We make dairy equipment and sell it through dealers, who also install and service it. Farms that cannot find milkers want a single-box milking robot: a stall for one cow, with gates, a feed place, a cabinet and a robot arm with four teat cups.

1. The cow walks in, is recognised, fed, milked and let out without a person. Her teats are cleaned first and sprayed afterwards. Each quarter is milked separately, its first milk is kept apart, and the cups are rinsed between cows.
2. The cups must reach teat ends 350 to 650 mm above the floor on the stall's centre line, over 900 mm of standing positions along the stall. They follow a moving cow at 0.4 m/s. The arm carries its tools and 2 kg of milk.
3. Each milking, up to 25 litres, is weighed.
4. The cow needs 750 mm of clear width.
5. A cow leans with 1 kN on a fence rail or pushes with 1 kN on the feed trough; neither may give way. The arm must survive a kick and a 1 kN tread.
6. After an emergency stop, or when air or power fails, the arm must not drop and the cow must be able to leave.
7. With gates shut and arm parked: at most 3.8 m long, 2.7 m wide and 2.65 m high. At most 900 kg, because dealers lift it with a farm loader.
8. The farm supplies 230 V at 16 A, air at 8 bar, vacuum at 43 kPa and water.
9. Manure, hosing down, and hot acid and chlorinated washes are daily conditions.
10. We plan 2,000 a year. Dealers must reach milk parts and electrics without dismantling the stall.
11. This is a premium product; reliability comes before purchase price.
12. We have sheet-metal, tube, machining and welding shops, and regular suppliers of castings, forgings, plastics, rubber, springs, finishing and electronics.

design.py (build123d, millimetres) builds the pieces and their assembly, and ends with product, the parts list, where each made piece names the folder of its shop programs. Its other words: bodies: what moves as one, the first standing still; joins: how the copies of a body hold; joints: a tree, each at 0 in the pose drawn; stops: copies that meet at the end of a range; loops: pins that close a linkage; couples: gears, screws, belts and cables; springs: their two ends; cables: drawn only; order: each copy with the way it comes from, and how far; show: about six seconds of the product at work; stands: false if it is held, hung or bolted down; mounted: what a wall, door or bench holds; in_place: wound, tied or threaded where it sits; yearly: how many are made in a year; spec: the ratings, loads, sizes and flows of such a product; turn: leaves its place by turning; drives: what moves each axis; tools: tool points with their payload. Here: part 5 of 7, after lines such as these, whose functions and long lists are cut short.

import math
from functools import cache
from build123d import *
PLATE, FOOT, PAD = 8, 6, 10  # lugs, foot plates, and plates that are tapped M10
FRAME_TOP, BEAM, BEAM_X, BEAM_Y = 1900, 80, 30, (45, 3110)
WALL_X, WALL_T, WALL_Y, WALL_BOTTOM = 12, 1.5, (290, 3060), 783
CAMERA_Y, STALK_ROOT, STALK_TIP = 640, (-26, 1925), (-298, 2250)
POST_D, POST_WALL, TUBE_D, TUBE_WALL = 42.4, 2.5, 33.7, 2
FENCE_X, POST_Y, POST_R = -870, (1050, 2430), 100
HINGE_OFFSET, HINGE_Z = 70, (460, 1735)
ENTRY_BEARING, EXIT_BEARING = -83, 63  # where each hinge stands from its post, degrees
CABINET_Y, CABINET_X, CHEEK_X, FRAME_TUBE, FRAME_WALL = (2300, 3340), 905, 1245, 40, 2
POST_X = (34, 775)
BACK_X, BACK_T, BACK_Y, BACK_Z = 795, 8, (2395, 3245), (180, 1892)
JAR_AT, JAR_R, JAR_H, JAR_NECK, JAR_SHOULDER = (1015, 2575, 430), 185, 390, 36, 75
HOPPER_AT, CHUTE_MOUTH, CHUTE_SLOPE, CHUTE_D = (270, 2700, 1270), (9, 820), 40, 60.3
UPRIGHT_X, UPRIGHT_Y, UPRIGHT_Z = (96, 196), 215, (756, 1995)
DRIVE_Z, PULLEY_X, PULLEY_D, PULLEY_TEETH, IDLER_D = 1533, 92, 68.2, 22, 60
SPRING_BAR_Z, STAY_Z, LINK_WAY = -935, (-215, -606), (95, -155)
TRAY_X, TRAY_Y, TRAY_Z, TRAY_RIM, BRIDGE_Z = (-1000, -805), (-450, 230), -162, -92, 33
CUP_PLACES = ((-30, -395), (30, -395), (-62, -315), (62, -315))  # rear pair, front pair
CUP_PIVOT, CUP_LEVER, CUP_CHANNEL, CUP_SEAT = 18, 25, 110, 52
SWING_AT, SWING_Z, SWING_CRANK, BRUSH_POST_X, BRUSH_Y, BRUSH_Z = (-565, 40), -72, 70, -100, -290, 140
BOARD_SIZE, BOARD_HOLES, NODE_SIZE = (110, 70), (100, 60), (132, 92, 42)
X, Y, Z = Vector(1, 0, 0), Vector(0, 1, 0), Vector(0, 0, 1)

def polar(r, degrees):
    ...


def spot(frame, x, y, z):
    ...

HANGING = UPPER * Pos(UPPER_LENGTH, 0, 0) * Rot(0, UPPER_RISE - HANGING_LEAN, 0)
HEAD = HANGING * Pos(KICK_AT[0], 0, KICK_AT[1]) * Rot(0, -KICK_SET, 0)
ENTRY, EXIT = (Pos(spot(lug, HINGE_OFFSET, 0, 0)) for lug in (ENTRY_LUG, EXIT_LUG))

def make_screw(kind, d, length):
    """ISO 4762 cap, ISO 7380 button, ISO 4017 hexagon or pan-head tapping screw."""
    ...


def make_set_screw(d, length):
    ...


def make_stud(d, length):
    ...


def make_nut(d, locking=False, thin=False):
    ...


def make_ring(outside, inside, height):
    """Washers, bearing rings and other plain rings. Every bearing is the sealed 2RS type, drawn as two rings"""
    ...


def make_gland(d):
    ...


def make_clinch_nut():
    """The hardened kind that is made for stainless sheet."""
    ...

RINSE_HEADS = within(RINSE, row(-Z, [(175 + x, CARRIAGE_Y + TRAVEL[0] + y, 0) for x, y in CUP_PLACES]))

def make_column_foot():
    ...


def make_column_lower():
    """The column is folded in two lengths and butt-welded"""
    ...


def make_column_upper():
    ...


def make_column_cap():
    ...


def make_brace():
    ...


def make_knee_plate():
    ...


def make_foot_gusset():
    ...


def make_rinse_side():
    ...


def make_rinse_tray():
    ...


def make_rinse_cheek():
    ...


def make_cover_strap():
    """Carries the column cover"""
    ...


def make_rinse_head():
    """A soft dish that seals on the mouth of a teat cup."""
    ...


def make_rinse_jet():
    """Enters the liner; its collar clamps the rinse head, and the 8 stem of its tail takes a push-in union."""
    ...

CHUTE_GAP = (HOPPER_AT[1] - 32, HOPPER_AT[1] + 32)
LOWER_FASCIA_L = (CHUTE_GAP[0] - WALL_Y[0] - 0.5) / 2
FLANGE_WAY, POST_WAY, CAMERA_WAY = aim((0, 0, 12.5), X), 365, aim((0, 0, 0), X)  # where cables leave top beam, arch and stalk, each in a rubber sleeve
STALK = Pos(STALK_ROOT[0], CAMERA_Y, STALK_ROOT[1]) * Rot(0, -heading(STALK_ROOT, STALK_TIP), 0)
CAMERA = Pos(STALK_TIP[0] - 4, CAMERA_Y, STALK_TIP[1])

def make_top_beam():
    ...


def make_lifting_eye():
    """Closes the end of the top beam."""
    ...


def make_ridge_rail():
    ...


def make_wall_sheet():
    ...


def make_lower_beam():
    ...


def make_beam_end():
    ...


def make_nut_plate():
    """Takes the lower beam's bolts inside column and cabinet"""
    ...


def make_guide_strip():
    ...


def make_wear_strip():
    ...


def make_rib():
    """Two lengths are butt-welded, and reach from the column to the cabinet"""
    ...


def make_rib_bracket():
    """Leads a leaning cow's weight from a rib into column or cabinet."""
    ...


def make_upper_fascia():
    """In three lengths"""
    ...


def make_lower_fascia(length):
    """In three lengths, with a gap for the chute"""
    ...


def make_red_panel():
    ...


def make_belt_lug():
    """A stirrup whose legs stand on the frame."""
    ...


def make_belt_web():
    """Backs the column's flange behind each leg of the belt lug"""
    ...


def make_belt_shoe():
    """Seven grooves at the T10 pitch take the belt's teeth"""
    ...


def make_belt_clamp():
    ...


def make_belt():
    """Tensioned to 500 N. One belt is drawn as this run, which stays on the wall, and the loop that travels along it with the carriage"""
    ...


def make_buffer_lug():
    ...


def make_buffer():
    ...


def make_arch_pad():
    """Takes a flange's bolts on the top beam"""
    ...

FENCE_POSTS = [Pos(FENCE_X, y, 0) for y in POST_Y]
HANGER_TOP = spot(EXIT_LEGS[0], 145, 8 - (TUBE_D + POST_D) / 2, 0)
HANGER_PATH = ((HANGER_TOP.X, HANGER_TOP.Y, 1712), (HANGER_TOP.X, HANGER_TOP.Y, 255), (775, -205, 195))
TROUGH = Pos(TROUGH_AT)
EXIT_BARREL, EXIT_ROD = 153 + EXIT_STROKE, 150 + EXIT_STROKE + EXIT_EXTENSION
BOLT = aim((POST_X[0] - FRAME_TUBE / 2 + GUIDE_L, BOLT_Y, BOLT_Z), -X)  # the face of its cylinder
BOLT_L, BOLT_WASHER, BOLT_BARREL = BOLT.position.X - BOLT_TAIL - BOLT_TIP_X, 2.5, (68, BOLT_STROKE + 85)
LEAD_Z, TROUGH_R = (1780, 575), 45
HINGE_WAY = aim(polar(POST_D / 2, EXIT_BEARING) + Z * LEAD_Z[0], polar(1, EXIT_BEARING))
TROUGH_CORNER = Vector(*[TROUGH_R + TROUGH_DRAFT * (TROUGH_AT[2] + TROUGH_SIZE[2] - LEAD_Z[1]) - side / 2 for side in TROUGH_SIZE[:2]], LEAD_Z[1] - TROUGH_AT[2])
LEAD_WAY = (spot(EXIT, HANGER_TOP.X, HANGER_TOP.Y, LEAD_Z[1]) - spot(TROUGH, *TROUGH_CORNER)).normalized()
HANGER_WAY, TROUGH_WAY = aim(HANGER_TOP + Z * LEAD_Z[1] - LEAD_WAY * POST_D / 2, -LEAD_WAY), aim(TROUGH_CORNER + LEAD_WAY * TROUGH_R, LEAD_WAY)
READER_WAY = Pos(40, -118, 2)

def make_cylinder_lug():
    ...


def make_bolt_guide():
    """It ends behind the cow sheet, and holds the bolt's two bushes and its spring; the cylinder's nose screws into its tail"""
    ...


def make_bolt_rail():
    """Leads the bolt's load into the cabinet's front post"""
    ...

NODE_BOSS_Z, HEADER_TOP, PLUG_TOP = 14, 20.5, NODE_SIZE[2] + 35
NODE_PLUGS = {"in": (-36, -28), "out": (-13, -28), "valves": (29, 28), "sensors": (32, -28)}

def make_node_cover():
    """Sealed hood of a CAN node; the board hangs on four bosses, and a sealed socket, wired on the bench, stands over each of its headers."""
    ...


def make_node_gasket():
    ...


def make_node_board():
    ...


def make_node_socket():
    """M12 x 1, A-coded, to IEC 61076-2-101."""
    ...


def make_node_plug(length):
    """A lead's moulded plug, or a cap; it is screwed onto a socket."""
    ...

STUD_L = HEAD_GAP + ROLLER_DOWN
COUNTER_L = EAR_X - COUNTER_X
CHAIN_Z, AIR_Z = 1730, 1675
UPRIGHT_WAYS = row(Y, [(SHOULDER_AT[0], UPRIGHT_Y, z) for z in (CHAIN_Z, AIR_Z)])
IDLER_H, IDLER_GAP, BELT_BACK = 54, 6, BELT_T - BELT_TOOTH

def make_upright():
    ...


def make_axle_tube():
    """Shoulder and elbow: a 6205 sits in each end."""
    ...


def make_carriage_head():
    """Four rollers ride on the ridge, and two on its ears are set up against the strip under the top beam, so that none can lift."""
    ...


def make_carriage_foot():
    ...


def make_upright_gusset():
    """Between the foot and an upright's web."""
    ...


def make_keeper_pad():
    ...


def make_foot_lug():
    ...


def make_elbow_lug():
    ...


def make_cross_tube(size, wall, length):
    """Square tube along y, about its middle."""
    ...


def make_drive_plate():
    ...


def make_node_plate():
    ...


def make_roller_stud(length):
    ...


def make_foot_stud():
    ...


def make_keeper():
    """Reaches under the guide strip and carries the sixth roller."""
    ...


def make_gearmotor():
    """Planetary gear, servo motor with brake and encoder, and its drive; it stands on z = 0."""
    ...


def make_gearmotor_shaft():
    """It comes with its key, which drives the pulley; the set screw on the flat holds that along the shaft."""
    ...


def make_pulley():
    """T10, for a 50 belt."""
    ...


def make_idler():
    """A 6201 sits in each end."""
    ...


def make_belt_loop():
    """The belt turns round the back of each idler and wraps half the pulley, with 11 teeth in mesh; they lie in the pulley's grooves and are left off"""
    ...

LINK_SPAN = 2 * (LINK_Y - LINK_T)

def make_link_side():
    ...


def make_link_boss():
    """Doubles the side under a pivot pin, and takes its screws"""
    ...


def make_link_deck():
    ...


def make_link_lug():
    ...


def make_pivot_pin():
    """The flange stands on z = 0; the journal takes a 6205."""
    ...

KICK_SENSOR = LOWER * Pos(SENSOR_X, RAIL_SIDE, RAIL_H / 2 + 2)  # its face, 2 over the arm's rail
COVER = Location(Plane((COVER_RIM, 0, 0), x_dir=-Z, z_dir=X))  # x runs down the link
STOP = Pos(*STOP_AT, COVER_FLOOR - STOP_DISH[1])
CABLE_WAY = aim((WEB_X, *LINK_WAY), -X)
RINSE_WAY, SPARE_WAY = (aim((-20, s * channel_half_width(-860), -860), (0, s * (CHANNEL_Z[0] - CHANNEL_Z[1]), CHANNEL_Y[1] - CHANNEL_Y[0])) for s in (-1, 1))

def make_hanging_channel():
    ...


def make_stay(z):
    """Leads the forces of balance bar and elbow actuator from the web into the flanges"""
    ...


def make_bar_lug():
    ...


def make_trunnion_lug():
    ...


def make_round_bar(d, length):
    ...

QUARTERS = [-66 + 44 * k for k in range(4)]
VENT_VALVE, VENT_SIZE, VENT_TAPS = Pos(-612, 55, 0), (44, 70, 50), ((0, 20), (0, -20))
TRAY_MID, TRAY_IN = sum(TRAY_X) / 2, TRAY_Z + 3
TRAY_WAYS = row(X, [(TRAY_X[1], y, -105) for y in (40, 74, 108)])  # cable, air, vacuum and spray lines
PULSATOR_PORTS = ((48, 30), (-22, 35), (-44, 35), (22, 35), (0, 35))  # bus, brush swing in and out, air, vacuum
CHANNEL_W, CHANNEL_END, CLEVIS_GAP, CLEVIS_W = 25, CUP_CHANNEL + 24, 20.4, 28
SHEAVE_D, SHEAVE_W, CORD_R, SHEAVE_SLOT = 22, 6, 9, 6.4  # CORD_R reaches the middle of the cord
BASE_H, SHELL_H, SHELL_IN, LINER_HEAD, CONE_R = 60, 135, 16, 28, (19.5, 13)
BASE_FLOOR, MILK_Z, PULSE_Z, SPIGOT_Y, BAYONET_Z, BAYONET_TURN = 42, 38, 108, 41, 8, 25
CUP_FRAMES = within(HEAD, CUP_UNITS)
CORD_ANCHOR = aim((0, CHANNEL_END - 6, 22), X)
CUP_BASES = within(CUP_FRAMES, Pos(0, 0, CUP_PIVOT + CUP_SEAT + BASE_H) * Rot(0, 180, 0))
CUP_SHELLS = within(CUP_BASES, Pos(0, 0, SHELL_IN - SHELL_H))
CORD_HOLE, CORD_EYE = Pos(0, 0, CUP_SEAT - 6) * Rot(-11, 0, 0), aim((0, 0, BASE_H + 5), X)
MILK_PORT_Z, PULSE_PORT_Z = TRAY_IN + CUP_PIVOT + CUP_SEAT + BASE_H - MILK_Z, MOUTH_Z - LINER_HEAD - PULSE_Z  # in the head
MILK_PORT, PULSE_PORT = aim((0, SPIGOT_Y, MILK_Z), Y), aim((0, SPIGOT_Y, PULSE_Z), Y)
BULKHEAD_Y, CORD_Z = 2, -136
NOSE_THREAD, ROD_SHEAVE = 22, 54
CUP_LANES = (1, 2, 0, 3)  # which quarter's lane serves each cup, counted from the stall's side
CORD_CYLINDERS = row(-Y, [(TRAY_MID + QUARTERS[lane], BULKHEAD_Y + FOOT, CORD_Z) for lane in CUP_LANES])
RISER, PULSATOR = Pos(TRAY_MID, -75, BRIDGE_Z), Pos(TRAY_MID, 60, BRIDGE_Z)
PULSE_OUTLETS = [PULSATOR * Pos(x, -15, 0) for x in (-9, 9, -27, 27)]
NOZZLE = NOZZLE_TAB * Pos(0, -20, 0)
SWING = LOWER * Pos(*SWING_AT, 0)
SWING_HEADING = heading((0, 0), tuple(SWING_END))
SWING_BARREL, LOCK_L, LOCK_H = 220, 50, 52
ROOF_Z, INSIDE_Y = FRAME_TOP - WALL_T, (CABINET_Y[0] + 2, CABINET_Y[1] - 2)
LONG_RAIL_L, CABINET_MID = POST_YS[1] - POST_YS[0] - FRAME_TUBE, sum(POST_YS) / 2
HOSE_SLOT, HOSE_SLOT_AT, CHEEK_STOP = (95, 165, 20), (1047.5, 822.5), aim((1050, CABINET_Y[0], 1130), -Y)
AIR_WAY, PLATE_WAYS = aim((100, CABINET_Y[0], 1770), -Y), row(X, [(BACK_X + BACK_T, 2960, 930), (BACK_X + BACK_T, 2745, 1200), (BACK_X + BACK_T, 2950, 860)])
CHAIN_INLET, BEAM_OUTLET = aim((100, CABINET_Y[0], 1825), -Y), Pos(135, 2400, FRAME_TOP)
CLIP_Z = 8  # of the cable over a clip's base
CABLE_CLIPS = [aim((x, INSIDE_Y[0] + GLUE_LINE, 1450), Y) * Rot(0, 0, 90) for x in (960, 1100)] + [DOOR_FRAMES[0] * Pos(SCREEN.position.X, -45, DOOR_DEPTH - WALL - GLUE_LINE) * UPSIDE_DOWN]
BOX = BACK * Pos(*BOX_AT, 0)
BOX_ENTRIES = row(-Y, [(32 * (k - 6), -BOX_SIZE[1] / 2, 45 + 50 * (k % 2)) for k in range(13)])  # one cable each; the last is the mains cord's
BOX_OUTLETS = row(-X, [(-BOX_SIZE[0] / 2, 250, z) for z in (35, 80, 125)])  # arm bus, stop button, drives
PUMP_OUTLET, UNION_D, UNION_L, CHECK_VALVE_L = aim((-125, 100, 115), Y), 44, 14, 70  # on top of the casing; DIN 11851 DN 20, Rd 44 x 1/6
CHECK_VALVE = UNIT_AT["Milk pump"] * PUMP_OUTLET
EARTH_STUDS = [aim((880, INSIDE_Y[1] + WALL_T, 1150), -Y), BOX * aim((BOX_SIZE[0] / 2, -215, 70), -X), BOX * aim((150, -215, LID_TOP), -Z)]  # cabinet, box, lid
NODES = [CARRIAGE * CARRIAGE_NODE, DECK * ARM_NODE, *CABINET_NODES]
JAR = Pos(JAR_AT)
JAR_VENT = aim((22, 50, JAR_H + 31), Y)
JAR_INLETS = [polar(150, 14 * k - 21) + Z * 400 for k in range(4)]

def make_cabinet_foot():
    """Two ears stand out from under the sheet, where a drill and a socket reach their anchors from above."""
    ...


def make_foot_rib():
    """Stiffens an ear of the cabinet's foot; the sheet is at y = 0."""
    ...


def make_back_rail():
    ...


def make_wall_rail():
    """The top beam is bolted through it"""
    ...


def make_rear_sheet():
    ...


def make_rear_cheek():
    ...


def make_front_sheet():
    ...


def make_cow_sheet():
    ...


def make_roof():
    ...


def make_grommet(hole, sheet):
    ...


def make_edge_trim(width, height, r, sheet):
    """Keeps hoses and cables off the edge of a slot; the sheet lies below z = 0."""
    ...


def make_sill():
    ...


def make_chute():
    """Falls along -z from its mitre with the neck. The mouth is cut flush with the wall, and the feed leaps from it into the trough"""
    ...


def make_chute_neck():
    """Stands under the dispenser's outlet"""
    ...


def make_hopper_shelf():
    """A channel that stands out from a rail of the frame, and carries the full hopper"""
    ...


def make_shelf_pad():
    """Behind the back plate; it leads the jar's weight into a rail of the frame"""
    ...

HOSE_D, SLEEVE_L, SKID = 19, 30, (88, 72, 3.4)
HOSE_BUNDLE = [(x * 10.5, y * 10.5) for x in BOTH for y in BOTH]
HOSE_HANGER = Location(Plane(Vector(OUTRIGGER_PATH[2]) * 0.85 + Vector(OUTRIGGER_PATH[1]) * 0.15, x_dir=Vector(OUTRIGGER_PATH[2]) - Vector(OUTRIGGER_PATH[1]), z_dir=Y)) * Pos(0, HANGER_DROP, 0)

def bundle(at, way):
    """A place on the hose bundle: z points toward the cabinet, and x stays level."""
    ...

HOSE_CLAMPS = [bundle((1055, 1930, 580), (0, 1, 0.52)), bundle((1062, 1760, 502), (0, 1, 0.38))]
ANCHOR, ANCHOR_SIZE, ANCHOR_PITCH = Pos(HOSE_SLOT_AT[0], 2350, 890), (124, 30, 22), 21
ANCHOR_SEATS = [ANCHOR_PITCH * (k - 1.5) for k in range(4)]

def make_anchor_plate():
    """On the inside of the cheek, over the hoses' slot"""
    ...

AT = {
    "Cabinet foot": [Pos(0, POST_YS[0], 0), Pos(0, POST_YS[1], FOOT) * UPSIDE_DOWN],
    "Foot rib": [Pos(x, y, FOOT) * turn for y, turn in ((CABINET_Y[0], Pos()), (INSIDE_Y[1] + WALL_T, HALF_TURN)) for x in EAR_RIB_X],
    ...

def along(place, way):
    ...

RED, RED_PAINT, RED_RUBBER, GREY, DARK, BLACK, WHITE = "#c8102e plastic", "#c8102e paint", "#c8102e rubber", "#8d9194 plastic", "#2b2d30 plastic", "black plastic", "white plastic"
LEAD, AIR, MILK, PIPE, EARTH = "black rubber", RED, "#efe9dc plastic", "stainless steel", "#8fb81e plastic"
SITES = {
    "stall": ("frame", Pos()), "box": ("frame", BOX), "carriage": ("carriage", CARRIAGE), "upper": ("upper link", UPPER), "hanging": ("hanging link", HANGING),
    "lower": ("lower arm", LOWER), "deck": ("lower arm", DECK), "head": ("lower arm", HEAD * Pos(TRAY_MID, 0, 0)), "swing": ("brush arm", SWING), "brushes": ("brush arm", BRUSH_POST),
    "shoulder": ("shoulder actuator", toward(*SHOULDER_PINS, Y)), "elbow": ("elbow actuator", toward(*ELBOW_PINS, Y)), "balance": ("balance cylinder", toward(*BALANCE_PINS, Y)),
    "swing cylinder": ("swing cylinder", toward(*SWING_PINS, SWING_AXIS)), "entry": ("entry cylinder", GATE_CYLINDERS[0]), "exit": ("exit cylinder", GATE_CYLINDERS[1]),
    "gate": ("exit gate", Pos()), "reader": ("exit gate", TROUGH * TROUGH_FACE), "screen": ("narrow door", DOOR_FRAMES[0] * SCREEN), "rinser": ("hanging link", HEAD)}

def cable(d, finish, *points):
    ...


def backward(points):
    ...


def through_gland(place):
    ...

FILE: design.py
def from_box(k):
    """From the terminal strip down through entry k."""
    return [("box", 23 * (k - 6), -217.5, 28, -Y), *through_gland(BOX_ENTRIES[k])]


def node_site(k):
    return ("carriage", "lower arm", "frame", "frame")[k], NODES[k]


def from_node(k, plug):
    """From a plug on a node's cover."""
    return [(node_site(k), *NODE_PLUGS[plug], PLUG_TOP, Z)]


LANES = {"vacuum": (0, 0), **{name: tuple(polar(12, 60 * k))[:2] for k, name in enumerate(("bus", "water", "stop", "drives", "air", "spray"))}}
PAST_PLATE = [("stall", 900, 2520, 1750, -Y), ("stall", BACK_X + 10, 2445, 1750, -X), ("stall", 230, 2445, 1800, (-1, 0, 0.2))]
CHAIN = [*[("stall", *spot(CHAIN_INLET, 0, 0, z), -Y) for z in (-20, 20)], ("stall", 130, 2100, 1600, (0.1, -0.5, -1)), ("stall", 150, 1880, 1380, -Y),
         ("carriage", 146, UPRIGHT_Y + 170, CHAIN_Z - 35, (0, -1, 0.45)), *[("carriage", *spot(UPRIGHT_WAYS[0], 0, 0, z), -Y) for z in (20, -8)]]
OVER_LINKS = [("carriage", 205, 140, CHAIN_Z + 8, (1, 0, 0.3)), ("upper", 170, 182, -90, (1, 0.1, 0.1)), ("upper", 365, 180, -75, (1, -0.1, -0.1)),
              ("upper", 520, 145, -245, (1, -0.3, 0)),  # a loop for the travel of shoulder and elbow
              *[("hanging", *spot(CABLE_WAY, 0, 0, z), X) for z in (12, -10)], ("hanging", -22, LINK_WAY[0], -225, -Z)]
DOWN_LINK = [("hanging", -25, LINK_WAY[0], -640, -Z), ("hanging", -50, 0, -850, -Z), ("hanging", -45, 0, -1080, -Z), ("hanging", -85, 0, -1178, (-1, 0, -0.7))]


def in_lane(name, points, side=Y):
    """One line's own way in the bundle that runs through the points."""
    a, b = LANES[name]
    return [(site, *(Vector(x, y, z) + side * a + Vector(way).cross(side).normalized() * b), way) for site, x, y, z, way in points]


def to_carriage(name):
    """Through the back plate and the cable chain."""
    return in_lane(name, PAST_PLATE, Z) + in_lane(name, CHAIN, X)


def from_box_side(name):
    return through_gland(BOX_OUTLETS[("bus", "stop", "drives").index(name)]) + to_carriage(name)


def under_floor(way, side, reach=-330):
    """Along the underside of the lower arm, between the swing's bracket and its arm, and into the head through one of the tray's ways."""
    y, run = TRAY_WAYS[way].position.Y + 4 * side, (-12, 6, 142)[way] + 4.5 * side
    return [("lower", reach, run, -49, -X), ("lower", -640, run, -49, -X), *[("head", x, y, -105, -X) for x in (106, 88)]]


def to_pulsator(port):
    x, y = PULSATOR_PORTS[port]
    return [("head", x, PULSATOR.position.Y + y, z, Z) for z in (-20, BRIDGE_Z)]


def to_beam(lane):
    """From the back plate's cable way through the roof into the top beam."""
    a, b = lane % 3 * 9 - 9, lane // 3 * 9 - 9
    return [("stall", BACK_X + 50, 2445 + a, 1560 + b, (-0.2, 0, 1)), ("stall", BACK_X + 4, 2445 + a, 1650 + b, (-1, 0, 0.3)), ("stall", 300, 2400 + a, 1690 + b, (-1, 0, 0.3)),
            ("stall", 135 + b, 2400 + a, FRAME_TOP, (-0.1, 0, 1)), ("stall", BEAM_X + BEAM / 2, 2395 + a, 1945 + b, (-1, -0.1, 0))]


def into_arch(y):
    return [("stall", x, y, FRAME_TOP + FLANGE_WAY.position.Z, -X) for x in (-5, -22)]


def through_arch(y):
    return [*into_arch(y), ("stall", FENCE_X + POST_WAY + 24, y, 1911, -X), *[("stall", FENCE_X + POST_WAY, y, FRAME_TOP - POST_D / 2 + z, -Z) for z in (8, 0)]]


def beside_chain(dz):
    return [*[("stall", *spot(AIR_WAY, 0, 0, z) + Z * dz, -Y) for z in (-10, 10)], ("stall", 175 + 2 * dz, 2130, 1600, (0.1, -0.5, -1)), ("stall", 195 + 2 * dz, 1900, 1370, -Y),
            *[("carriage", *spot(UPRIGHT_WAYS[1], 0, 0, z) + Z * dz, -Y) for z in (15, -6)], ("carriage", 182, 165, AIR_Z + dz, (1, -0.3, 0))]


def milk_hose(k, a, b):
    inlet, slot = JAR.position + JAR_INLETS[k], (HOSE_SLOT_AT[0], CABINET_Y[0] - 10, 862)
    clamps = [(("frame", clamp), a, b, z, -Z) for clamp in HOSE_CLAMPS for z in (14, 0, -14)]
    return cable(HOSE_D, MILK, ("stall", *inlet, Z), ("stall", 1130 - 14 * k, 2455, 925 + 18 * k, (-0.5, -1, 0)),
                 *[(("frame", ANCHOR), ANCHOR_SEATS[3 - k], y, 0, -Y) for y in (15, -15)], (("frame", bundle(slot, (0, 1, 0.8))), a, b, 0, -Z), *clamps,
                 (("frame", bundle((1100, 1390, 390), (0, 1, 0))), a, b, 0, -Z), *[(("hanging link", HANGING * HOSE_HANGER), a, b, z, -Z) for z in (14, -14)],
                 ("lower", -20, 60 - a, -125 - b, (-1, -0.2, 0.1)), ("lower", -200 + b * 0.6, 49 - a, -28 + b * -0.8, (-0.8, 0, 0.6)), ("deck", -390, 45 - a, 48 - b, -X))


def slack(cup, start, x_end, r, up, down):
    """A tube's slack stands in an arch behind its cup, in bends of radius r; it lets the cup out by the whole cord, with 75 or more to spare."""
    headings, at, points = (0, 45, 90, 45, 0, -45, -90, -45, 0), Vector(start), []
    chord, drift = 2 * r * math.sin(math.radians(22.5)), (x_end - at.X) / 6
    for k, (before, after) in enumerate(zip(headings, headings[1:])):
        step, way = polar(chord, (before + after) / 2), polar(chord, after)
        at += (drift * (k < 6), step.X, step.Y)
        site = (cup if k < 4 else "lower arm", SITES["head"][1])
        points.append((site, *at, (drift * (k < 5), way.X, way.Y)))
        if abs(after) == 90:
            at += Z * (up if after > 0 else -down)
            points.append((site, *at, points[-1][4]))
    return points

def cup_lines(k, lane):
    """Milk tube; foremilk inlet, vent and drain; valve lead, pulse tube, cord and air lines of one cup."""
    (x, y), cup, quarter = CUP_PLACES[k], f"cup {k + 1}", QUARTERS[lane]
    pulse, thin = PULSE_OUTLETS[k].position.X - TRAY_MID, (-15, -5, 5, 15)[lane]
    rod, holder, run = (f"cord rod {k + 1}", HEAD * CORD_CYLINDERS[k]), (f"holder {k + 1}", CUP_FRAMES[k] * Pos(0, 0, CUP_PIVOT) * CORD_HOLE), TRAY_IN + CUP_PIVOT - CORD_R
    side, front = math.copysign(1, x), k > 1
    milk_slack = slack(cup, (x, y + SPIGOT_Y + (0 if front else 40), MILK_PORT_Z), side * (54 if front else 28), 48, 28, (13, 28, 13, 4)[k])
    pulse_slack = slack(cup, (x, y + SPIGOT_Y, PULSE_PORT_Z), side * (84 if front else 9), 35, 42, 38)
    inlet = QUARTERS[(2, 0, 3, 1)[k]]  # the rear cups' arches end sooner, and so take the nearer ways into the arm
    vent = VENT_VALVE.position.Y + 15 * lane - 22.5
    over = ("deck", (-649, -646, -638, -638)[lane], (quarter + vent) / 2, (118, 107, 107, 105)[lane], (40, vent - quarter, -10))
    return [
        cable(16, MILK, ((cup, CUP_BASES[k] * MILK_PORT), 0, 0, 0, Z), *milk_slack, ("lower", -790, inlet, 4, X), ("deck", -753, inlet, 31, X)),
        cable(14, MILK, ("deck", -735, quarter * 0.98, 85, Z), ("deck", -690, quarter * 0.8, 132, X), ("deck", -540, quarter * 0.8, 132, X), ("deck", -495, quarter * 0.8, 85, -Z)),
        cable(6, MILK, ("deck", -717, quarter, 60, X), ("deck", -678, quarter, 54, X)),
        cable(8, MILK, ("deck", -665, quarter, 82, Z), over, ("deck", -612, vent, VENT_SIZE[2], -Z)),
        cable(6, MILK, ("deck", -590, vent, 36, X), ("deck", -555, (vent + 0.9 * quarter) / 2, 44, (0.7, (0.9 * quarter - vent) / 40, 0.2)), ("deck", -520, 0.9 * quarter, 52, X)),
        cable(6, MILK, ("deck", -678, quarter, 24, -X), ("deck", -717, quarter, 24, -X)),
        cable(3, LEAD, ("deck", -625, -50 + thin / 4, 45, Z), ("deck", -645, 0.4 * quarter - 25, 96, (-1, quarter / 40 + 1, 0)), ("deck", -700, quarter + 12, 96, -X), ("deck", -724, quarter, 73, -Z)),
        cable(11, LEAD, ((cup, CUP_SHELLS[k] * PULSE_PORT), 0, 0, 0, Z), *pulse_slack, ("head", pulse, 5, -14, Y), ("head", pulse, 45, BRIDGE_Z, Z)),
        cable(3, WHITE, ("head", x, y + CORD_ANCHOR.position.Y, TRAY_IN + CORD_ANCHOR.position.Z, Y), (rod, 0, CORD_R, ROD_SHEAVE, -Z), (rod, 0, 0, ROD_SHEAVE - CORD_R, -Y),
              (rod, 0, -CORD_R, ROD_SHEAVE, Z), *[("head", x, y + step, run, -Y) for step in (CHANNEL_END, 0)], *[(holder, 0, 0, z, Z) for z in (-45, -14)], ((cup, CUP_BASES[k]), 0, 0, BASE_H + 9.5, -Z)),
        cable(4, AIR, ("head", 0.7 * quarter, 110, 50, Y), ("head", 0.8 * quarter, 132, 25, -Z), ("head", quarter, 90, -80, (0, -1, -0.4)), ("head", quarter, 42, -98, -Y),
              ("head", quarter, 20, CORD_Z + 13.5, -Z)),
        *[cable(4, AIR, ("head", thin, 10, 50 + step, -Y), ("head", thin, -8 - step, BRIDGE_Z, -Z), ("head", thin, -60, -step, -Y), ("head", 0.4 * x, -190, -40 - step, (0, -1, -1)),
                ((f"tilt cylinder {k + 1}", CUP_FRAMES[k]), 0, *port, -Z)) for step, port in ((0, (48, 43)), (5, (88, 34.5)))]]


FRONT_POST, HANGER, IN_TROUGH = ("frame", FENCE_POSTS[1]), ("exit gate", EXIT * Pos(HANGER_TOP)), ("exit gate", TROUGH)
READER_LEAD = [
    (FRONT_POST, POST_R, 0, FRAME_TOP, -X), (FRONT_POST, *polar(-2, EXIT_BEARING) + Z * (LEAD_Z[0] + 30), (-0.15, -0.15, -1)),
    *[(FRONT_POST, *spot(HINGE_WAY, 0, 0, z), along(HINGE_WAY, Z)) for z in (-4, 4)],
    (FRONT_POST, *polar(HINGE_OFFSET + 25, EXIT_BEARING) + Z * (LEAD_Z[0] + 70), polar(1, EXIT_BEARING) + Z),  # a loop over the hinge
    *[(HANGER, 0, 0, z, -Z) for z in (HANGER_PATH[0][2] + 75, HANGER_PATH[0][2] - 12)], (HANGER, *LEAD_WAY * 5 + Z * (LEAD_Z[1] + 28), -Z),
    (("exit gate", EXIT * HANGER_WAY), 0, 0, -2, Z), (("exit gate", TROUGH * TROUGH_WAY), 0, 0, -7, -Z),
    *[(IN_TROUGH, x, -152, TROUGH_CORNER.Z, X) for x in (-250, -20)], *[("reader", *spot(READER_WAY, 0, 0, z), Z) for z in (-8, 0)]]

CABLES = [
    # Milk and vacuum
    *[milk_hose(k, a, b) for k, (a, b) in enumerate(HOSE_BUNDLE)],
    *[line for k, lane in enumerate(CUP_LANES) for line in cup_lines(k, lane)],
    cable(32, MILK, ("stall", *JAR_AT[:2], 385, -Z), ("stall", 1010, 2606, 312, (-0.15, 0.7, -0.7)), ("stall", 988, 2690, 276, (-0.35, 1, -0.1)), ("stall", 918, 2880, 265, Y)),  # soft, so that the jar can be weighed; it falls all the way
    cable(8, RED_RUBBER, (("frame", CHECK_VALVE), 0, -14, -26, -Y), ("stall", 985, 2935, 420, Z), ("stall", 1045, 2800, 790, (0, -0.8, 0.6)), (("frame", JAR * JAR_VENT), 0, 0, 0, -Z)),  # vents the casing
    cable(20, PIPE, (("frame", CHECK_VALVE), 0, 0, CHECK_VALVE_L, Z), ("stall", 900, 2880, 502, (-0.25, -1, 0)), *[("stall", 884, 2815, z, -Z) for z in (435, 340)], ("stall", 890, 2731, 262, -Y)),
    cable(20, PIPE, ("stall", 897, 2509, 280, -Y), ("stall", 860, 2370, 420, Z), ("stall", 860, 2370, 2000, Z)),
    cable(20, PIPE, ("stall", 922, 2600, 262, (1, -1, 0.05)), ("stall", 952, 2510, 272, (0, -1, 0.15)), ("stall", 915, 2370, 420, Z), ("stall", 915, 2370, 2000, Z)),
    cable(20, PIPE, ("stall", 898, 2700, 222, -Z), ("stall", 950, 2760, 125, (1, 1, -0.6)), *[("stall", 1000, CABINET_MID, z, -Z) for z in (45, 15)]),
    cable(32, GREY, ("stall", JAR_AT[0], 2637, 851, Y), ("stall", 990, 2900, 900, (-0.2, 1, 0.1)), ("stall", 915, 3075, 870, (-0.4, 1, -0.5)), ("stall", 872, 3130, 790, -Z)),
    cable(25, GREY, ("stall", 872, 3190, 720, Y), ("stall", 960, 3270, 900, Z), ("stall", 960, 3270, 2000, Z)),
    cable(12, GREY, *[("stall", 841, 2660, z, -Z) for z in (2000, 1880)], ("stall", 880, 2610, 1775, (0.4, -1, -0.5)), *to_carriage("vacuum"), *OVER_LINKS, *DOWN_LINK,
          ("lower", -80, -16, 68, (-1, -0.3, -0.15)), ("deck", -160, -44, 80, -X), ("deck", -285, -48, 80, -X)),
    cable(8, GREY, ("deck", -297, -21.5, 58, (1, 1, 0)), ("deck", -255, 25, 45, (0.5, 0.8, -0.6)), ("lower", -245, 26, -30, (-0.4, -0.1, -1)), *under_floor(1, -1), *to_pulsator(4)),
    # Mains and the control box
    cable(11, LEAD, ("stall", 905, 3270, 2000, -Z), ("stall", 905, 3270, 1280, -Z), ("stall", 885, 3228, 1210, (-0.5, -1, 0)), *backward(from_box(12))),
    cable(8, LEAD, ("box", -140, -172.5, 30, Y), ("box", -130, -150, 85, Z), ("box", -178, -115, 105, -X)),
    cable(8, LEAD, ("box", -200, -86, 115, Y), ("box", -100, -55, 132, X), ("box", 120, -58, 120, (1, 0, -0.4)), ("box", 165, -35, 50, Y)),
    cable(8, LEAD, ("box", 160, 55, 40, Y), ("box", 120, 80, 45, -X), ("box", 80, 102.5, 50, Y)),
    cable(8, LEAD, ("box", 182, 55, 55, Y), ("box", 120, 84, 72, -X), ("box", -50, 80, 72, -X), ("box", -95, 102.5, 75, Y)),
    cable(8, LEAD, ("box", 185, -35, 30, -Y), ("box", 130, -100, 45, -X), ("box", 67.5, -100, 45, -X)),
    cable(10, LEAD, ("box", -95, 227.5, 60, Y), ("box", -40, 258, 60, X), ("box", 120, 255, 60, X), ("box", 165, 207.5, 60, -Y)),
    cable(6, LEAD, ("box", 199.5, 165, 70, X), ("box", 214, 80, 90, -Y), ("box", 140, -52, 102, -X), ("box", -70, -58, 102, -X), ("box", -130, -75, 50, (0, -1, -1))),
    cable(6, GREY, ("box", 55, 102.5, 30, -Y), *[("box", 40, y, 30, -Y) for y in (50, -25)], *[("box", 0, y, 30, -Y) for y in (-80, -172.5)]),
    cable(6, GREY, ("box", -75, -45, 30, -Y), ("box", -75, -172.5, 30, -Y)),
    cable(6, GREY, ("box", 8, -40, 48, -Y), ("box", -10, -172.5, 40, -Y)),
    cable(6, GREY, ("box", 95, -32.5, 25, -Y), ("box", 95, -172.5, 25, -Y)),
    cable(5, GREY, ("box", 8, 60, 98, Y), ("box", 90, 85, 98, X), ("box", 165, 122.5, 80, Y)),
    cable(5, GREY, ("box", 20.5, 20, 70, X), ("box", 60.5, 20, 70, X)),
    cable(5, GREY, ("box", -52, -45, 45, -Y), ("box", -35, -75, 45, -Y)),
    cable(5, GREY, ("box", -45, -25, 40, X), ("box", -12, -50, 62, (1, -1, 0)), ("box", 32, -70, 70, -Y)),
    cable(5, GREY, ("box", -35, -145, 25, -Y), ("box", -35, -172.5, 25, -Y)),
    cable(4, EARTH, ("box", 150, -200, 15, X), ("box", 180, -212, 45, (0.3, -0.1, 1)), ("box", *spot(BOX.inverse() * EARTH_STUDS[1], 0, 0, 12), X)),
    cable(4, EARTH, ("box", 125, -212, 45, Z), ("box", 100, -205, 100, Z), ("box", *spot(BOX.inverse() * EARTH_STUDS[2], 0, 0, 12), Z)),
    cable(4, EARTH, *from_box(11), ("stall", 935, 3200, 1175, (0.2, 1, -0.3)), ("stall", 925, 3290, 1155, (-0.3, 1, -0.1)), ("stall", *spot(EARTH_STUDS[0], 0, 0, 12), Y)),
    # In the cabinet
    cable(9, LEAD, ("box", 55, -150, 70, -Y), *through_gland(BOX_ENTRIES[9]), ("stall", 925, 3070, 1130, (0.2, -0.3, -1)), ("stall", 955, 3035, 750, -Z), ("stall", 918, 3070, 390, -Z)),
    cable(5, GREY, *from_box(10), ("stall", 900, 3120, 1140, -Z), ("stall", 898, 3150, 990, -Z), ("stall", 865, 3155, 945, -Z)),
    cable(5, GREY, *from_box(8), ("stall", 895, 3055, 1150, -Z), ("stall", 860, 3040, 985, -Z)),
    cable(8, GREY, *from_box(4), ("stall", 848, 2926, 1175, -Z)),
    cable(6, GREY, *from_box(3), ("stall", 930, 2830, 1180, (0.3, -1, 0)), ("stall", 900, 2420, 1400, (-0.1, -1, 0.5)),
          *[(("frame", clip), 0, y, CLIP_Z, -Y) for clip in CABLE_CLIPS[:2] for y in (6, -6)], ("stall", 1165, 2345, 1330, -Z), ("stall", 1165, 2370, 1150, (0.3, -0.3, -1)),
          ("stall", 1200, 2335, 1110, (1, -0.4, 0.3)), ("stall", 1220, 2324, 1190, Z),  # a loop along the hinge
          *[(("narrow door", CABLE_CLIPS[2]), 0, y, CLIP_Z, Y) for y in (-6, 6)], ("screen", 0, 120, -22, -Y), ("screen", 0, 32, -36, -Y), ("screen", 0, 0, 0, Z)),
    cable(5, "yellow plastic", *from_box(2), ("stall", 900, 2810, 1170, (0.7, -1, -0.3)), ("stall", 1050, 2345, 1130, -Y)),
    cable(7, GREY, *from_box(1), ("stall", 915, 2770, 1195, (0.2, -1, 0)), ("stall", 930, 2690, 1340, (0, -0.1, 1)), *backward(from_node(3, "in"))),
    cable(7, GREY, *from_node(3, "out"), (node_site(3), -24, 40, 128, Y), *backward(from_node(2, "in"))),
    cable(7, GREY, *from_node(2, "out"), ("stall", 935, 2535, 1415, -Z), ("stall", 930, 2490, 1300, -Z), ("stall", 980, 2460, 970, (0.2, 0, -1)), ("stall", JAR_AT[0], 2560, 924, Y)),
    cable(5, GREY, *from_node(3, "sensors"), ("stall", 915, 2712, 1490, (0, 0.3, -1)), ("stall", 865, 2718, 1350, -Z), ("stall", 850, 2722, 1150, (0, 0.3, -1)), ("stall", 825, 2870, 955, -Z)),
    cable(5, GREY, *from_node(2, "valves"), ("stall", 905, 2465, 1440, -Z), ("stall", 818, 2410, 1000, -Z), ("stall", 818, 2410, 400, -Z), ("stall", 840, 2510, 262, Y)),
    cable(5, GREY, *from_node(3, "valves"), ("stall", 895, 2640, 1560, Z), ("stall", 845, 2660, 1600, (-0.3, 0, 1)), ("stall", 840, 2660, 1625, Z)),
    cable(6, GREY, *from_box(0), ("stall", 842, 2772, 1200, (-0.3, -1, 0)), *[("stall", BACK_X + x, 2745, 1200, -X) for x in (16, -8)], ("stall", HOPPER_AT[0] + 170, HOPPER_AT[1], 1187, -X)),
    # Air
    cable(12, "#2a62b8 plastic", ("stall", 850, 3270, 2000, -Z), ("stall", 850, 3270, 1190, -Z), ("stall", 842, 3205, 1120, -Y)),
    cable(10, "#2a62b8 plastic", ("stall", 840, 3180, 990, -Z), ("stall", 840, 3180, 945, -Z)),
    cable(10, "#2a62b8 plastic", ("stall", 840, 3135, 915, -Y), ("stall", 840, 3105, 985, Z), ("stall", 840, 3075, 1085, Z)),
    cable(8, "#2a62b8 plastic", ("stall", 860, 3135, 1020, -Y), ("stall", 865, 3098, 975, -Z), ("stall", 862, 3070, 945, -Y)),
    cable(6, "#2a62b8 plastic", ("stall", 822, 3135, 875, -Y), ("stall", 815, 3040, 820, (0, -1, -0.4)), ("stall", 815, 2790, 600, -Z), ("stall", 825, 2730, 262, -Y)),
    *[cable(4, finish, ("stall", 835, 2935 + 10 * k, 1085, -Z), ("stall", 850, 2925 + 6 * k, 930, -Z), *[("stall", *spot(PLATE_WAYS[2], *tuple(polar(2.5, 120 * k))[:2], z), -X) for z in (10, -16)],
            ("stall", 630, 3015, 862 + 6 * k, -X), (("frame", BOLT), 0, -BOLT_BARREL[0] / 2 - rise, z, Y))
      for k, (finish, rise, z) in enumerate(((AIR, 0, 12 - BOLT_BARREL[1]), (GREY, 6, 40 - BOLT_BARREL[1]), (AIR, 0, -12)))],
    cable(8, AIR, ("stall", 850, 3010, 930, -Y), *[("stall", BACK_X + x, 2960, 930, -X) for x in (16, -8)], ("stall", 695, 3030, 940, Y), ("stall", 685, 3090, 1060, Z)),
    cable(8, AIR, ("stall", 685, 3090, 1580, Z), ("stall", 600, 2950, 1690, -Y), ("stall", 560, 2480, 1735, (-0.4, -1, 0)), ("stall", 300, 2375, 1760, -X), *beside_chain(-4),
          ("carriage", 215, 40, 1600, (0.3, -1, 0)), ("balance", 85, 0, 110, -Z), ("balance", 85, 0, 47.5, -Z)),
    cable(8, AIR, ("stall", 850, 2830, 1110, -Y), ("stall", 835, 2592, 1300, Z), ("stall", 830, 2592, 1580, Z), ("stall", 835, 2540, 1720, (0, -0.6, 1)), ("stall", BACK_X + 10, 2455, 1790, -X),
          ("stall", 300, 2440, 1830, -X), *beside_chain(4), *in_lane("air", OVER_LINKS[1:] + DOWN_LINK), ("lower", -105, 50, 72, (-1, 0.4, -0.3)), ("lower", -150, 78, 0, (-0.5, 0.1, -1)),
          ("lower", -190, 76, -45, (-1, -0.3, -0.4)), *under_floor(1, 1), *to_pulsator(3)),
    *[cable(6, AIR, *backward(under_floor(2, side, reach) + to_pulsator(port)), ("swing cylinder", x, -16, 15, (-1, 0.8, -0.6))) for port, side, reach, x in ((1, 1, -330, 40), (2, -1, -470, 205))],
    cable(4, AIR, ("head", 22, 110, BRIDGE_Z + 12, Y), ("head", 16, 136, 6, -Z), *[("head", x, 108, -99, X) for x in (80, 106)], ("lower", -740, 118, -47, (1, 0.3, 0)), ("lower", -640, 156, -47, (1, 0.4, 0)),
          ("lower", -540, 190, -60, X), ("swing cylinder", SWING_BARREL + LOCK_L / 2, -LOCK_H, 0, Y)),  # the arm's air keeps the rod lock open
    cable(4, GREY, ("head", -22, 110, BRIDGE_Z + 12, Y), ("head", 0, 135, 0, -Z), *[("head", x, 108, -111, X) for x in (80, 106)], ("lower", -640, 142, -56, X),
          ("lower", -520, 122, -39, (1, -0.3, 0)), ("swing cylinder", 202, 0, 25, -X)),
    *[cable(8, "#b9c7dc plastic", ("stall", 815 + 5 * lane, 2830, 1150 + 10 * (lane % 2), -Y), ("stall", 835 + 9 * lane, 2420, 1330, Z), *to_beam(lane), *run, (gate, x, 0, 31.5, -Z))
      for lane, gate, x, run in (
          (0, "entry", 48, [("stall", 35, 2300, 1935, -Y), ("stall", 45, 450, 1935, -Y), ("stall", -10, 325, 1940, (-1, -0.5, 0))]),
          (3, "entry", 582, [("stall", 45, 2300, 1947, -Y), ("stall", 45, 450, 1947, -Y), ("stall", -10, 337, 1940, (-1, -0.5, 0)), ("entry", 300, -10, 60, X)]),
          (5, "exit", 48, [("stall", 10, 2450, 1945, Y), ("stall", -10, 2525, 1945, (-1, 1, 0.3)), ("exit", 48, 25, 75, (0, -1, 0))]),
          (8, "exit", EXIT_BARREL - 38, [("stall", 12, 2450, 1957, Y), ("stall", 14, 2490, 1955, Y), ("stall", -10, 2522, 1952, (-1, 0.5, 0.2)), ("exit", 250, 20, 70, X)]))],
    # End switches of the gates; camera, cow sensor and tag reader
    *[cable(4, GREY, ("stall", 865, 2830, 1120 + 5 * lane, -Y), ("stall", 880 + 5 * lane, 2425, 1330, Z), *to_beam(lane), *run, (gate, 73, 0, 33, X))
      for lane, gate, run in (
          (6, "entry", [("stall", 55, 2300, 1958, -Y), ("stall", 55, 450, 1958, -Y), ("stall", -10, 331, 1950, (-1, -0.5, 0)), ("entry", 30, 12, 60, (0.3, 0, -1))]),
          (7, "exit", [("stall", 22, 2450, 1935, Y), ("stall", -10, 2520, 1937, (-1, 0.6, 0.2)), ("exit", 25, 35, 45, (0.5, -1, 0))]))],
    *[cable(6, LEAD, *from_box(5 + k), ("stall", 925 + 8 * k, 2915, 1195, (0.3, -1, 0)),
            ("stall", 985 + 8 * k, 2500, 1380, (-0.2, -0.6, 0.6)), *to_beam(lane), *run)
      for k, (lane, run) in enumerate((
          (1, [("stall", 20, 2300, 1925, -Y), ("stall", 20, CAMERA_Y + 90, 1918, -Y), *into_arch(CAMERA_Y), (("frame", STALK), 60, 0, 0, X),
               (("frame", STALK), 330, 0, 0, X), (("frame", CAMERA), 24, 0, -7.5, (-1, 0, 1.2)), *[(("frame", CAMERA), x, 0, 0, -X) for x in (8, 0)]]),
          (4, [("stall", 8, 2300, 1935, -Y), ("stall", 12, POST_Y[0] + 90, 1925, -Y), *through_arch(POST_Y[0])]),
          (2, [*into_arch(POST_Y[1]), *READER_LEAD])))],
    # Cable chain, carriage and arm
    cable(40, LEAD, *CHAIN),
    cable(12, "orange plastic", ("box", 180, 207.5, 85, Y), ("box", 110, 255, 120, -X), ("box", -120, 252, 125, -X), *from_box_side("drives"),
          ("carriage", 165, 90, 1760, (0.2, -1, 0.2)), ("carriage", PULLEY_X + 31, 15, 1770, -X)),
    cable(12, "orange plastic", ("carriage", PULLEY_X + 31, -12, 1770, X), ("carriage", 180, -12, 1713, -Z), ("carriage", 230, 15, 1650, (1, 0.6, -0.1)),  # a loop for the shoulder's travel
          ("shoulder", 150, 100, 5, (-0.3, -0.2, 1)), ("shoulder", 140, 30, 66, -Y)),
    cable(12, "orange plastic", ("shoulder", 140, -30, 66, -Y), ("shoulder", 245, -150, 60, (0.25, -1, -0.1)), *in_lane("drives", OVER_LINKS[-3:]), ("hanging", -30, 50, -305, (-0.2, -1, -0.7)),
          ("hanging", -85, 5, -335, (-1, -0.2, -0.2)), ("elbow", 80, 125, 5, (0.2, -1, 0)), ("elbow", 80, 92, 5, -Y)),
    cable(7, GREY, ("box", -175, 65, 35, Y), *[("box", -210, y, 35, Y) for y in (110, 205)], *from_box_side("bus"),
          ("carriage", 185, 160, 1705, (1, -0.5, -0.7)), ("carriage", 222, 155, 1645, -Z), *backward(from_node(0, "in"))),
    cable(5, GREY, *from_node(0, "sensors"), ("carriage", 222, 105, 1635, (0.3, -0.5, -1)), ("carriage", 250, 55, 1500, (0.8, -0.6, 0)), ("balance", 105, 0, 110, -Z), ("balance", 105, 0, 47.5, -Z)),
    cable(7, GREY, *from_node(0, "out"), *in_lane("bus", OVER_LINKS[1:] + DOWN_LINK), ("deck", -130, -45, 112, (-1, -0.2, 0)), ("deck", -200, -62, 112, (-1, -0.3, 0)), *backward(from_node(1, "in"))),
    cable(5, "yellow plastic", ("box", -4.5, 40, 90, -X), ("box", -170, 70, 90, -X), *[("box", -210, y, 80, Y) for y in (125, 205)], *from_box_side("stop"),
          *in_lane("stop", OVER_LINKS + DOWN_LINK[:1]), ("hanging", -20, -20, -770, (0, -1, -0.6)), (("hanging link", HANGING * COVER * STOP), 0, 0, -44, Z)),
    *[cable(5, GREY, *[(node_site(k), *plug, z, Z) for z in (HEADER_TOP, NODE_SIZE[2] - 8)]) for k in range(4) for plug in NODE_PLUGS.values()],
    cable(6, LEAD, *from_node(1, "valves"), ("deck", -225, -22, 116, -X), ("deck", -380, -84, 112, -X), ("deck", -540, -84, 80, (-1, 0, -0.5)), ("deck", -610, -50, 22, -X)),
    cable(3, LEAD, ("deck", -612, -44, 26, (1, 0.5, 0)), ("deck", -600, -15, 26, Y), ("deck", -602, 20, 26, Y)),
    cable(4, GREY, (("hanging link", KICK_SENSOR), 0, 0, 50, Z), ("lower", -112, 60, 112, -Y), ("deck", -135, -55, 122, (-0.5, -1, 0)), *backward(from_node(1, "sensors"))),
    cable(7, GREY, *from_node(1, "out"), ("deck", -290, -15, 128, -X), ("deck", -385, 20, 125, (-1, 0, -0.2)), ("deck", -415, 20, 85, -Z)),
    cable(7, GREY, ("deck", -390, 22, 12, X), ("deck", -270, 24, 20, X), ("lower", -225, 24, -32, -Z), *under_floor(0, 1), *to_pulsator(0)),
    cable(6, GREY, ("head", 0, 10, 78, -Y), ("head", 0, -30, 78, -Y)),
    cable(6, GREY, ("deck", -390, 22, 24, X), ("deck", -200, 22, 28, X), ("lower", -150, 22, -40, -Z), ("lower", -280, 40, -108, -X), ("lower", -470, 65, -112, -X),
          *[((body, SWING), *(polar(40, angle) - Z * 112), polar(1, angle + 90)) for body, angle in (("lower arm", 135), ("brush arm", 255))],  # a loop round the hub, which opens as the arm swings out
          *[("swing", *(polar(r, SWING_HEADING) - Z * 95), polar(1, SWING_HEADING)) for r in (95, 500)], ("brushes", 70, -195, 70, (-0.5, 1, 0)), ("brushes", 45, -125, 60, Y)),
    # Water and teat spray
    *[cable(8, AIR, (("frame", head), 0, 0, -48, -Z), ("stall", 130 + 10 * (k % 2), 200 + 10 * (k // 2), 900, Z), ("stall", 130 + 10 * (k % 2), 200 + 10 * (k // 2), 1950, Z)) for k, head in enumerate(RINSE_HEADS)],
    *[cable(d, AIR, *[("stall", 829, 2660 + 5 * s, z, -Z) for z in (2000, 1880)], ("stall", 829, 2660 + 18 * s, 1675, -Z)) for d, s in ((8, 1), (6, -1))],
    cable(8, AIR, ("stall", 840, 2625, 1660, -Y), *to_carriage("water"), *in_lane("water", OVER_LINKS + DOWN_LINK[:1]), ("hanging", -10, -30, -740, (0, -1, -0.6)),
          *[("hanging", *spot(RINSE_WAY, 0, 0, z), -Y) for z in (-12, 10)], ("rinser", 38, -275, 400, (0.2, -0.6, -0.6)), ("rinser", 38, BRUSH_Y, 317, -Z)),
    cable(6, AIR, ("stall", 840, 2625, 1640, -Y), *to_carriage("spray"), *in_lane("spray", OVER_LINKS + DOWN_LINK), ("lower", -110, 30, 72, (-1, 0.3, -0.3)), ("lower", -150, 40, 0, (-0.3, 0, -1)),
          ("lower", -185, 32, -42, (-1, -0.3, -0.4)), *under_floor(0, -1), ("head", 10, 10, -80, (-0.5, -1, 0.2)), ("head", 0, -85, -22, (0, -1, 0.4)), (("lower arm", HEAD * NOZZLE), 0, 0, -13, Z)),
]


if __name__ == "__main__":
    assembly = Compound(children=[
        *[p * make_cabinet_foot() for p in AT["Cabinet foot"]],  # Cabinet foot
        *[p * make_foot_rib() for p in AT["Foot rib"]],  # Foot rib
        *[p * make_cross_tube(FRAME_TUBE, FRAME_WALL, ROOF_Z - FOOT) for p in AT["Cabinet post"]],  # Cabinet post
        *[p * make_cross_tube(FRAME_TUBE, FRAME_WALL, POST_X[1] - POST_X[0] - FRAME_TUBE) for p in AT["Short rail"]],  # Short rail
        *[p * make_cross_tube(FRAME_TUBE, FRAME_WALL, LONG_RAIL_L) for p in AT["Long rail"]],  # Long rail
        *[p * make_back_rail() for p in AT["Back rail"]],  # Back rail
        *[p * make_wall_rail() for p in AT["Wall rail"]],  # Wall rail
        *[p * make_bolt_rail() for p in AT["Bolt rail"]],  # Bolt rail
        *[p * make_bolt_guide() for p in AT["Bolt guide"]],  # Bolt guide
        *[p * make_ring(16, 11, FRAME_TUBE) for p in AT["Rail sleeve"]],  # Rail sleeve
        make_rear_sheet(),  # Rear sheet-1
        *[p * make_nut_plate() for p in AT["Nut plate"]],  # Nut plate
        make_rear_cheek(),  # Rear cheek-1
        make_sill(),  # Sill-1
        make_cow_sheet(),  # Cow sheet-1
        *[p * make_chute() for p in AT["Chute"]],  # Chute
        make_chute_neck(),  # Chute neck-1
        *[p * make_shelf_pad() for p in AT["Shelf pad"]],  # Shelf pad
        *[p * make_hopper_shelf() for p in AT["Hopper shelf"]],  # Hopper shelf
        *[p * make_anchor_plate() for p in AT["Anchor plate"]],  # Anchor plate
        make_front_sheet(),  # Front sheet-1
        make_roof(),  # Roof-1
        *[p * make_grommet(32, WALL_T) for p in AT["Roof grommet"]],  # Roof grommet
        *[p * make_grommet(26, 2) for p in AT["Air grommet"]],  # Air grommet
        *[p * make_grommet(52, 2) for p in AT["Large grommet"]],  # Large grommet
        *[p * make_edge_trim(*HOSE_SLOT, 2) for p in AT["Edge trim"]],  # Edge trim
        *[p * make_round_bar(5, 12) for p in AT["Earth stud"]],  # Earth stud
        *[p * make_ring(10, 5.3, 1.5) for p in AT["Earth lug"]],  # Earth lug
        *[p * make_nut(5) for p in AT["Earth nut"]],  # Earth nut
        *[p * make_clinch_nut() for p in AT["Clinch nut"]],  # Clinch nut
        make_column_foot(),  # Column foot-1
        make_column_lower(),  # Lower column-1
        make_column_upper(),  # Upper column-1
        make_column_cap(),  # Column cap-1
        make_brace(),  # Brace-1
        make_knee_plate(),  # Knee plate-1
        make_foot_gusset(),  # Foot gusset-1
        make_rinse_side(),  # Rinse side-1
        make_rinse_tray(),  # Rinse tray-1
        make_rinse_cheek(),  # Rinse cheek-1
        *[p * make_cylinder_lug() for p in AT["Cylinder lug"]],  # Cylinder lug
        *[p * make_cover_strap() for p in AT["Cover strap"]],  # Cover strap
        *[p * make_belt_web() for p in AT["Belt web"]],  # Belt web
        *[p * make_rinse_head() for p in AT["Rinse head"]],  # Rinse head
        *[p * make_rinse_jet() for p in AT["Rinse jet"]],  # Rinse jet
        *[p * make_nut(12) for p in AT["Jet nut"]],  # Jet nut
        *[p * make_ring(14, 7.95, 32) for p in AT["Jet union"]],  # Jet union
        make_top_beam(),  # Top beam-1
        *[p * make_arch_pad() for p in AT["Arch pad"]],  # Arch pad
        *[p * make_ring(16, 11, BEAM) for p in AT["Beam sleeve"]],  # Beam sleeve
        *[p * make_lifting_eye() for p in AT["Lifting eye"]],  # Lifting eye
        *[p * make_ridge_rail() for p in AT["Ridge rail"]],  # Ridge rail
        make_wall_sheet(),  # Wall sheet-1
        make_lower_beam(),  # Lower beam-1
        *[p * make_beam_end() for p in AT["Beam end"]],  # Beam end
        *[p * make_guide_strip() for p in AT["Guide strip"]],  # Guide strip
        *[p * make_rib() for p in AT["Rib"]],  # Rib
        *[p * make_rib_bracket() for p in AT["Rib bracket"]],  # Rib bracket
        *[p * make_upper_fascia() for p in AT["Upper fascia"]],  # Upper fascia
        *[p * make_lower_fascia(LOWER_FASCIA_L) for p in AT["Lower fascia"]],  # Lower fascia
        *[p * make_lower_fascia(WALL_Y[1] - CHUTE_GAP[1]) for p in AT["Short fascia"]],  # Short fascia
        *[p * make_belt_lug() for p in AT["Belt lug"]],  # Belt lug
        *[p * make_buffer_lug() for p in AT["Buffer lug"]],  # Buffer lug
        *[p * make_wear_strip() for p in AT["Wear strip"]],  # Wear strip
        *[p * make_grommet(46, 4) for p in AT["Beam grommet"]],  # Beam grommet
        *[p * make_ring(12.4, 7, 22) for p in AT["Long cable sleeve"]],  # Long cable sleeve
        *[p * make_screw("hex", 8, 20) for p in AT["Beam bolt"]],  # Beam bolt
        *[p * make_screw("hex", 10, 90) for p in AT["Column bolt"]],  # Column bolt
        *[p * make_screw("hex", 10, 140) for p in AT["Cabinet bolt"]],  # Cabinet bolt
        *[p * make_nut(10) for p in AT["Cabinet nut"]],  # Cabinet nut
        *[p * make_red_panel() for p in AT["Red panel"]],  # Red panel
        *[p * make_round_bar(5, 12) for p in AT["Panel stud"]],  # Panel stud
        *[p * make_nut(5) for p in AT["Panel nut"]],  # Panel nut
        *[p * make_carriage_foot() for p in AT["Carriage foot"]],  # Carriage foot
        *[p * make_keeper_pad() for p in AT["Keeper pad"]],  # Keeper pad
        *[p * make_upright() for p in AT["Upright"]],  # Upright
        *[p * make_upright_gusset() for p in AT["Upright gusset"]],  # Upright gusset

        *[p * make_cross_tube(FRAME_TUBE, 3, 2 * UPRIGHT_Y - 6) for p in AT["Elbow bar"]],  # Elbow bar
        *[p * make_drive_plate() for p in AT["Drive plate"]],  # Drive plate
        *[p * make_axle_tube() for p in AT["Axle tube"]],  # Axle tube
        *[p * make_carriage_head() for p in AT["Carriage head"]],  # Carriage head
        *[p * make_foot_lug() for p in AT["Foot lug"]],  # Foot lug
        *[p * make_elbow_lug() for p in AT["Elbow lug"]],  # Elbow lug
        *[p * make_node_plate() for p in AT["Node plate"]],  # Node plate
        *[p * make_roller_stud(STUD_L) for p in AT["Roller stud"]],  # Roller stud
        *[p * make_roller_stud(COUNTER_L) for p in AT["Counter stud"]],  # Counter stud
        *[p * make_ring(33.6, 25, 15) for p in AT["Roller inner ring"]],  # Roller inner ring
        *[p * make_ring(52, 33.6, 15) for p in AT["Roller outer ring"]],  # Roller outer ring
        *[p * make_screw("hex", 10, 100) for p in AT["Roller bolt"]],  # Roller bolt
        *[p * make_screw("hex", 10, 60) for p in AT["Counter bolt"]],  # Counter bolt
        *[p * make_ring(32, 10.5, 3) for p in AT["Roller washer"]],  # Roller washer
        *[p * make_nut(10) for p in AT["Roller nut"]],  # Roller nut
        *[p * make_ring(30, 25.2, 4) for p in AT["Roller spacer"]],  # Roller spacer
        *[p * make_foot_stud() for p in AT["Foot stud"]],  # Foot stud
        *[p * make_screw("hex", 10, 20) for p in AT["Stud bolt"]],  # Stud bolt
        *[p * make_idler() for p in AT["Idler"]],  # Idler
        *[p * make_ring(18.4, 12, 10) for p in AT["Idler bearing inner ring"]],  # Idler bearing inner ring
        *[p * make_ring(32, 18.4, 10) for p in AT["Idler bearing outer ring"]],  # Idler bearing outer ring
        *[p * make_ring(18, 12.2, IDLER_H - 20) for p in AT["Idler sleeve"]],  # Idler sleeve
        *[p * make_ring(18, 12.2, IDLER_GAP) for p in AT["Idler spacer"]],  # Idler spacer
        *[p * make_screw("cap", 12, 80) for p in AT["Idler bolt"]],  # Idler bolt
        *[p * make_nut(12) for p in AT["Idler nut"]],  # Idler nut
        *[p * make_gearmotor() for p in AT["Carriage motor"]],  # Carriage motor
        *[p * make_gearmotor_shaft() for p in AT["Carriage motor shaft"]],  # Carriage motor shaft
        *[p * make_pulley() for p in AT["Pulley"]],  # Pulley
        *[p * make_set_screw(6, 12) for p in AT["Pulley screw"]],  # Pulley screw
        *[p * make_belt_loop() for p in AT["Belt loop"]],  # Belt loop
        *[p * make_screw("cap", 6, 16) for p in AT["Motor screw"]],  # Motor screw
        *[p * make_grommet(52, 3) for p in AT["Chain grommet"]],  # Chain grommet
        *[p * make_grommet(24, 3) for p in AT["Small grommet"]],  # Small grommet
        *[p * make_node_gasket() for p in AT["Node gasket"]],  # Node gasket
        *[p * make_node_cover() for p in AT["Node cover"]],  # Node cover
        *[p * make_node_socket() for p in AT["Node socket"]],  # Node socket
        *[p * make_nut(12, thin=True) for p in AT["Socket nut"]],  # Socket nut
        *[p * make_node_plug(PLUG_TOP - NODE_SIZE[2]) for p in AT["Node plug"]],  # Node plug
        *[p * make_node_plug(18) for p in AT["Socket cap"]],  # Socket cap
        *[p * make_gland(16) for p in AT["Gland"]],  # Gland
        *[p * make_ring(22, 16, 5) for p in AT["Gland nut"]],  # Gland nut
        *[p * make_node_board() for p in AT["Node board"]],  # Node board
        *[p * make_screw("tapping", 2.9, 6.5) for p in AT["Board screw"]],  # Board screw
        *[p * make_keeper() for p in AT["Keeper"]],  # Keeper
        *[p * make_screw("hex", 10, 20) for p in AT["Keeper bolt"]],  # Keeper bolt
        *[p * make_buffer() for p in AT["Buffer"]],  # Buffer
        *[p * make_belt_shoe() for p in AT["Belt shoe"]],  # Belt shoe
        *[p * make_nut(12) for p in AT["Tension nut"]],  # Tension nut
        *[p * make_stud(12, 75) for p in AT["Tension bolt"]],  # Tension bolt
        make_belt(),  # Belt-1
        *[p * make_belt_clamp() for p in AT["Belt clamp"]],  # Belt clamp
        *[p * make_screw("cap", 8, 25) for p in AT["Clamp screw"]],  # Clamp screw
        *[p * make_ring(33.6, 25, 15) for p in AT["Pivot bearing inner ring"]],  # Pivot bearing inner ring
        *[p * make_ring(52, 33.6, 15) for p in AT["Pivot bearing outer ring"]],  # Pivot bearing outer ring
        *[p * make_link_side() for p in AT["Link side"]],  # Link side
        *[p * make_cross_tube(100, 3, LINK_SPAN) for p in AT["Link box"]],  # Link box
        *[p * make_cross_tube(60, 3, LINK_SPAN) for p in AT["Link bar"]],  # Link bar
        *[p * make_link_boss() for p in AT["Link boss"]],  # Link boss
        *[p * make_link_deck() for p in AT["Link deck"]],  # Link deck
        *[p * make_link_lug() for p in AT["Link lug"]],  # Link lug
        *[p * make_pivot_pin() for p in AT["Pivot pin"]],  # Pivot pin
        *[p * make_screw("button", 6, 16) for p in AT["Pivot screw"]],  # Pivot screw
        *[p * make_hanging_channel() for p in AT["Hanging channel"]],  # Hanging channel
        *[p * make_bar_lug() for p in AT["Bar lug"]],  # Bar lug
        *[p * make_stay(STAY_Z[0]) for p in AT["Upper stay"]],  # Upper stay
        *[p * make_stay(STAY_Z[1]) for p in AT["Lower stay"]],  # Lower stay
        *[p * make_trunnion_lug() for p in AT["Trunnion lug"]],  # Trunnion lug
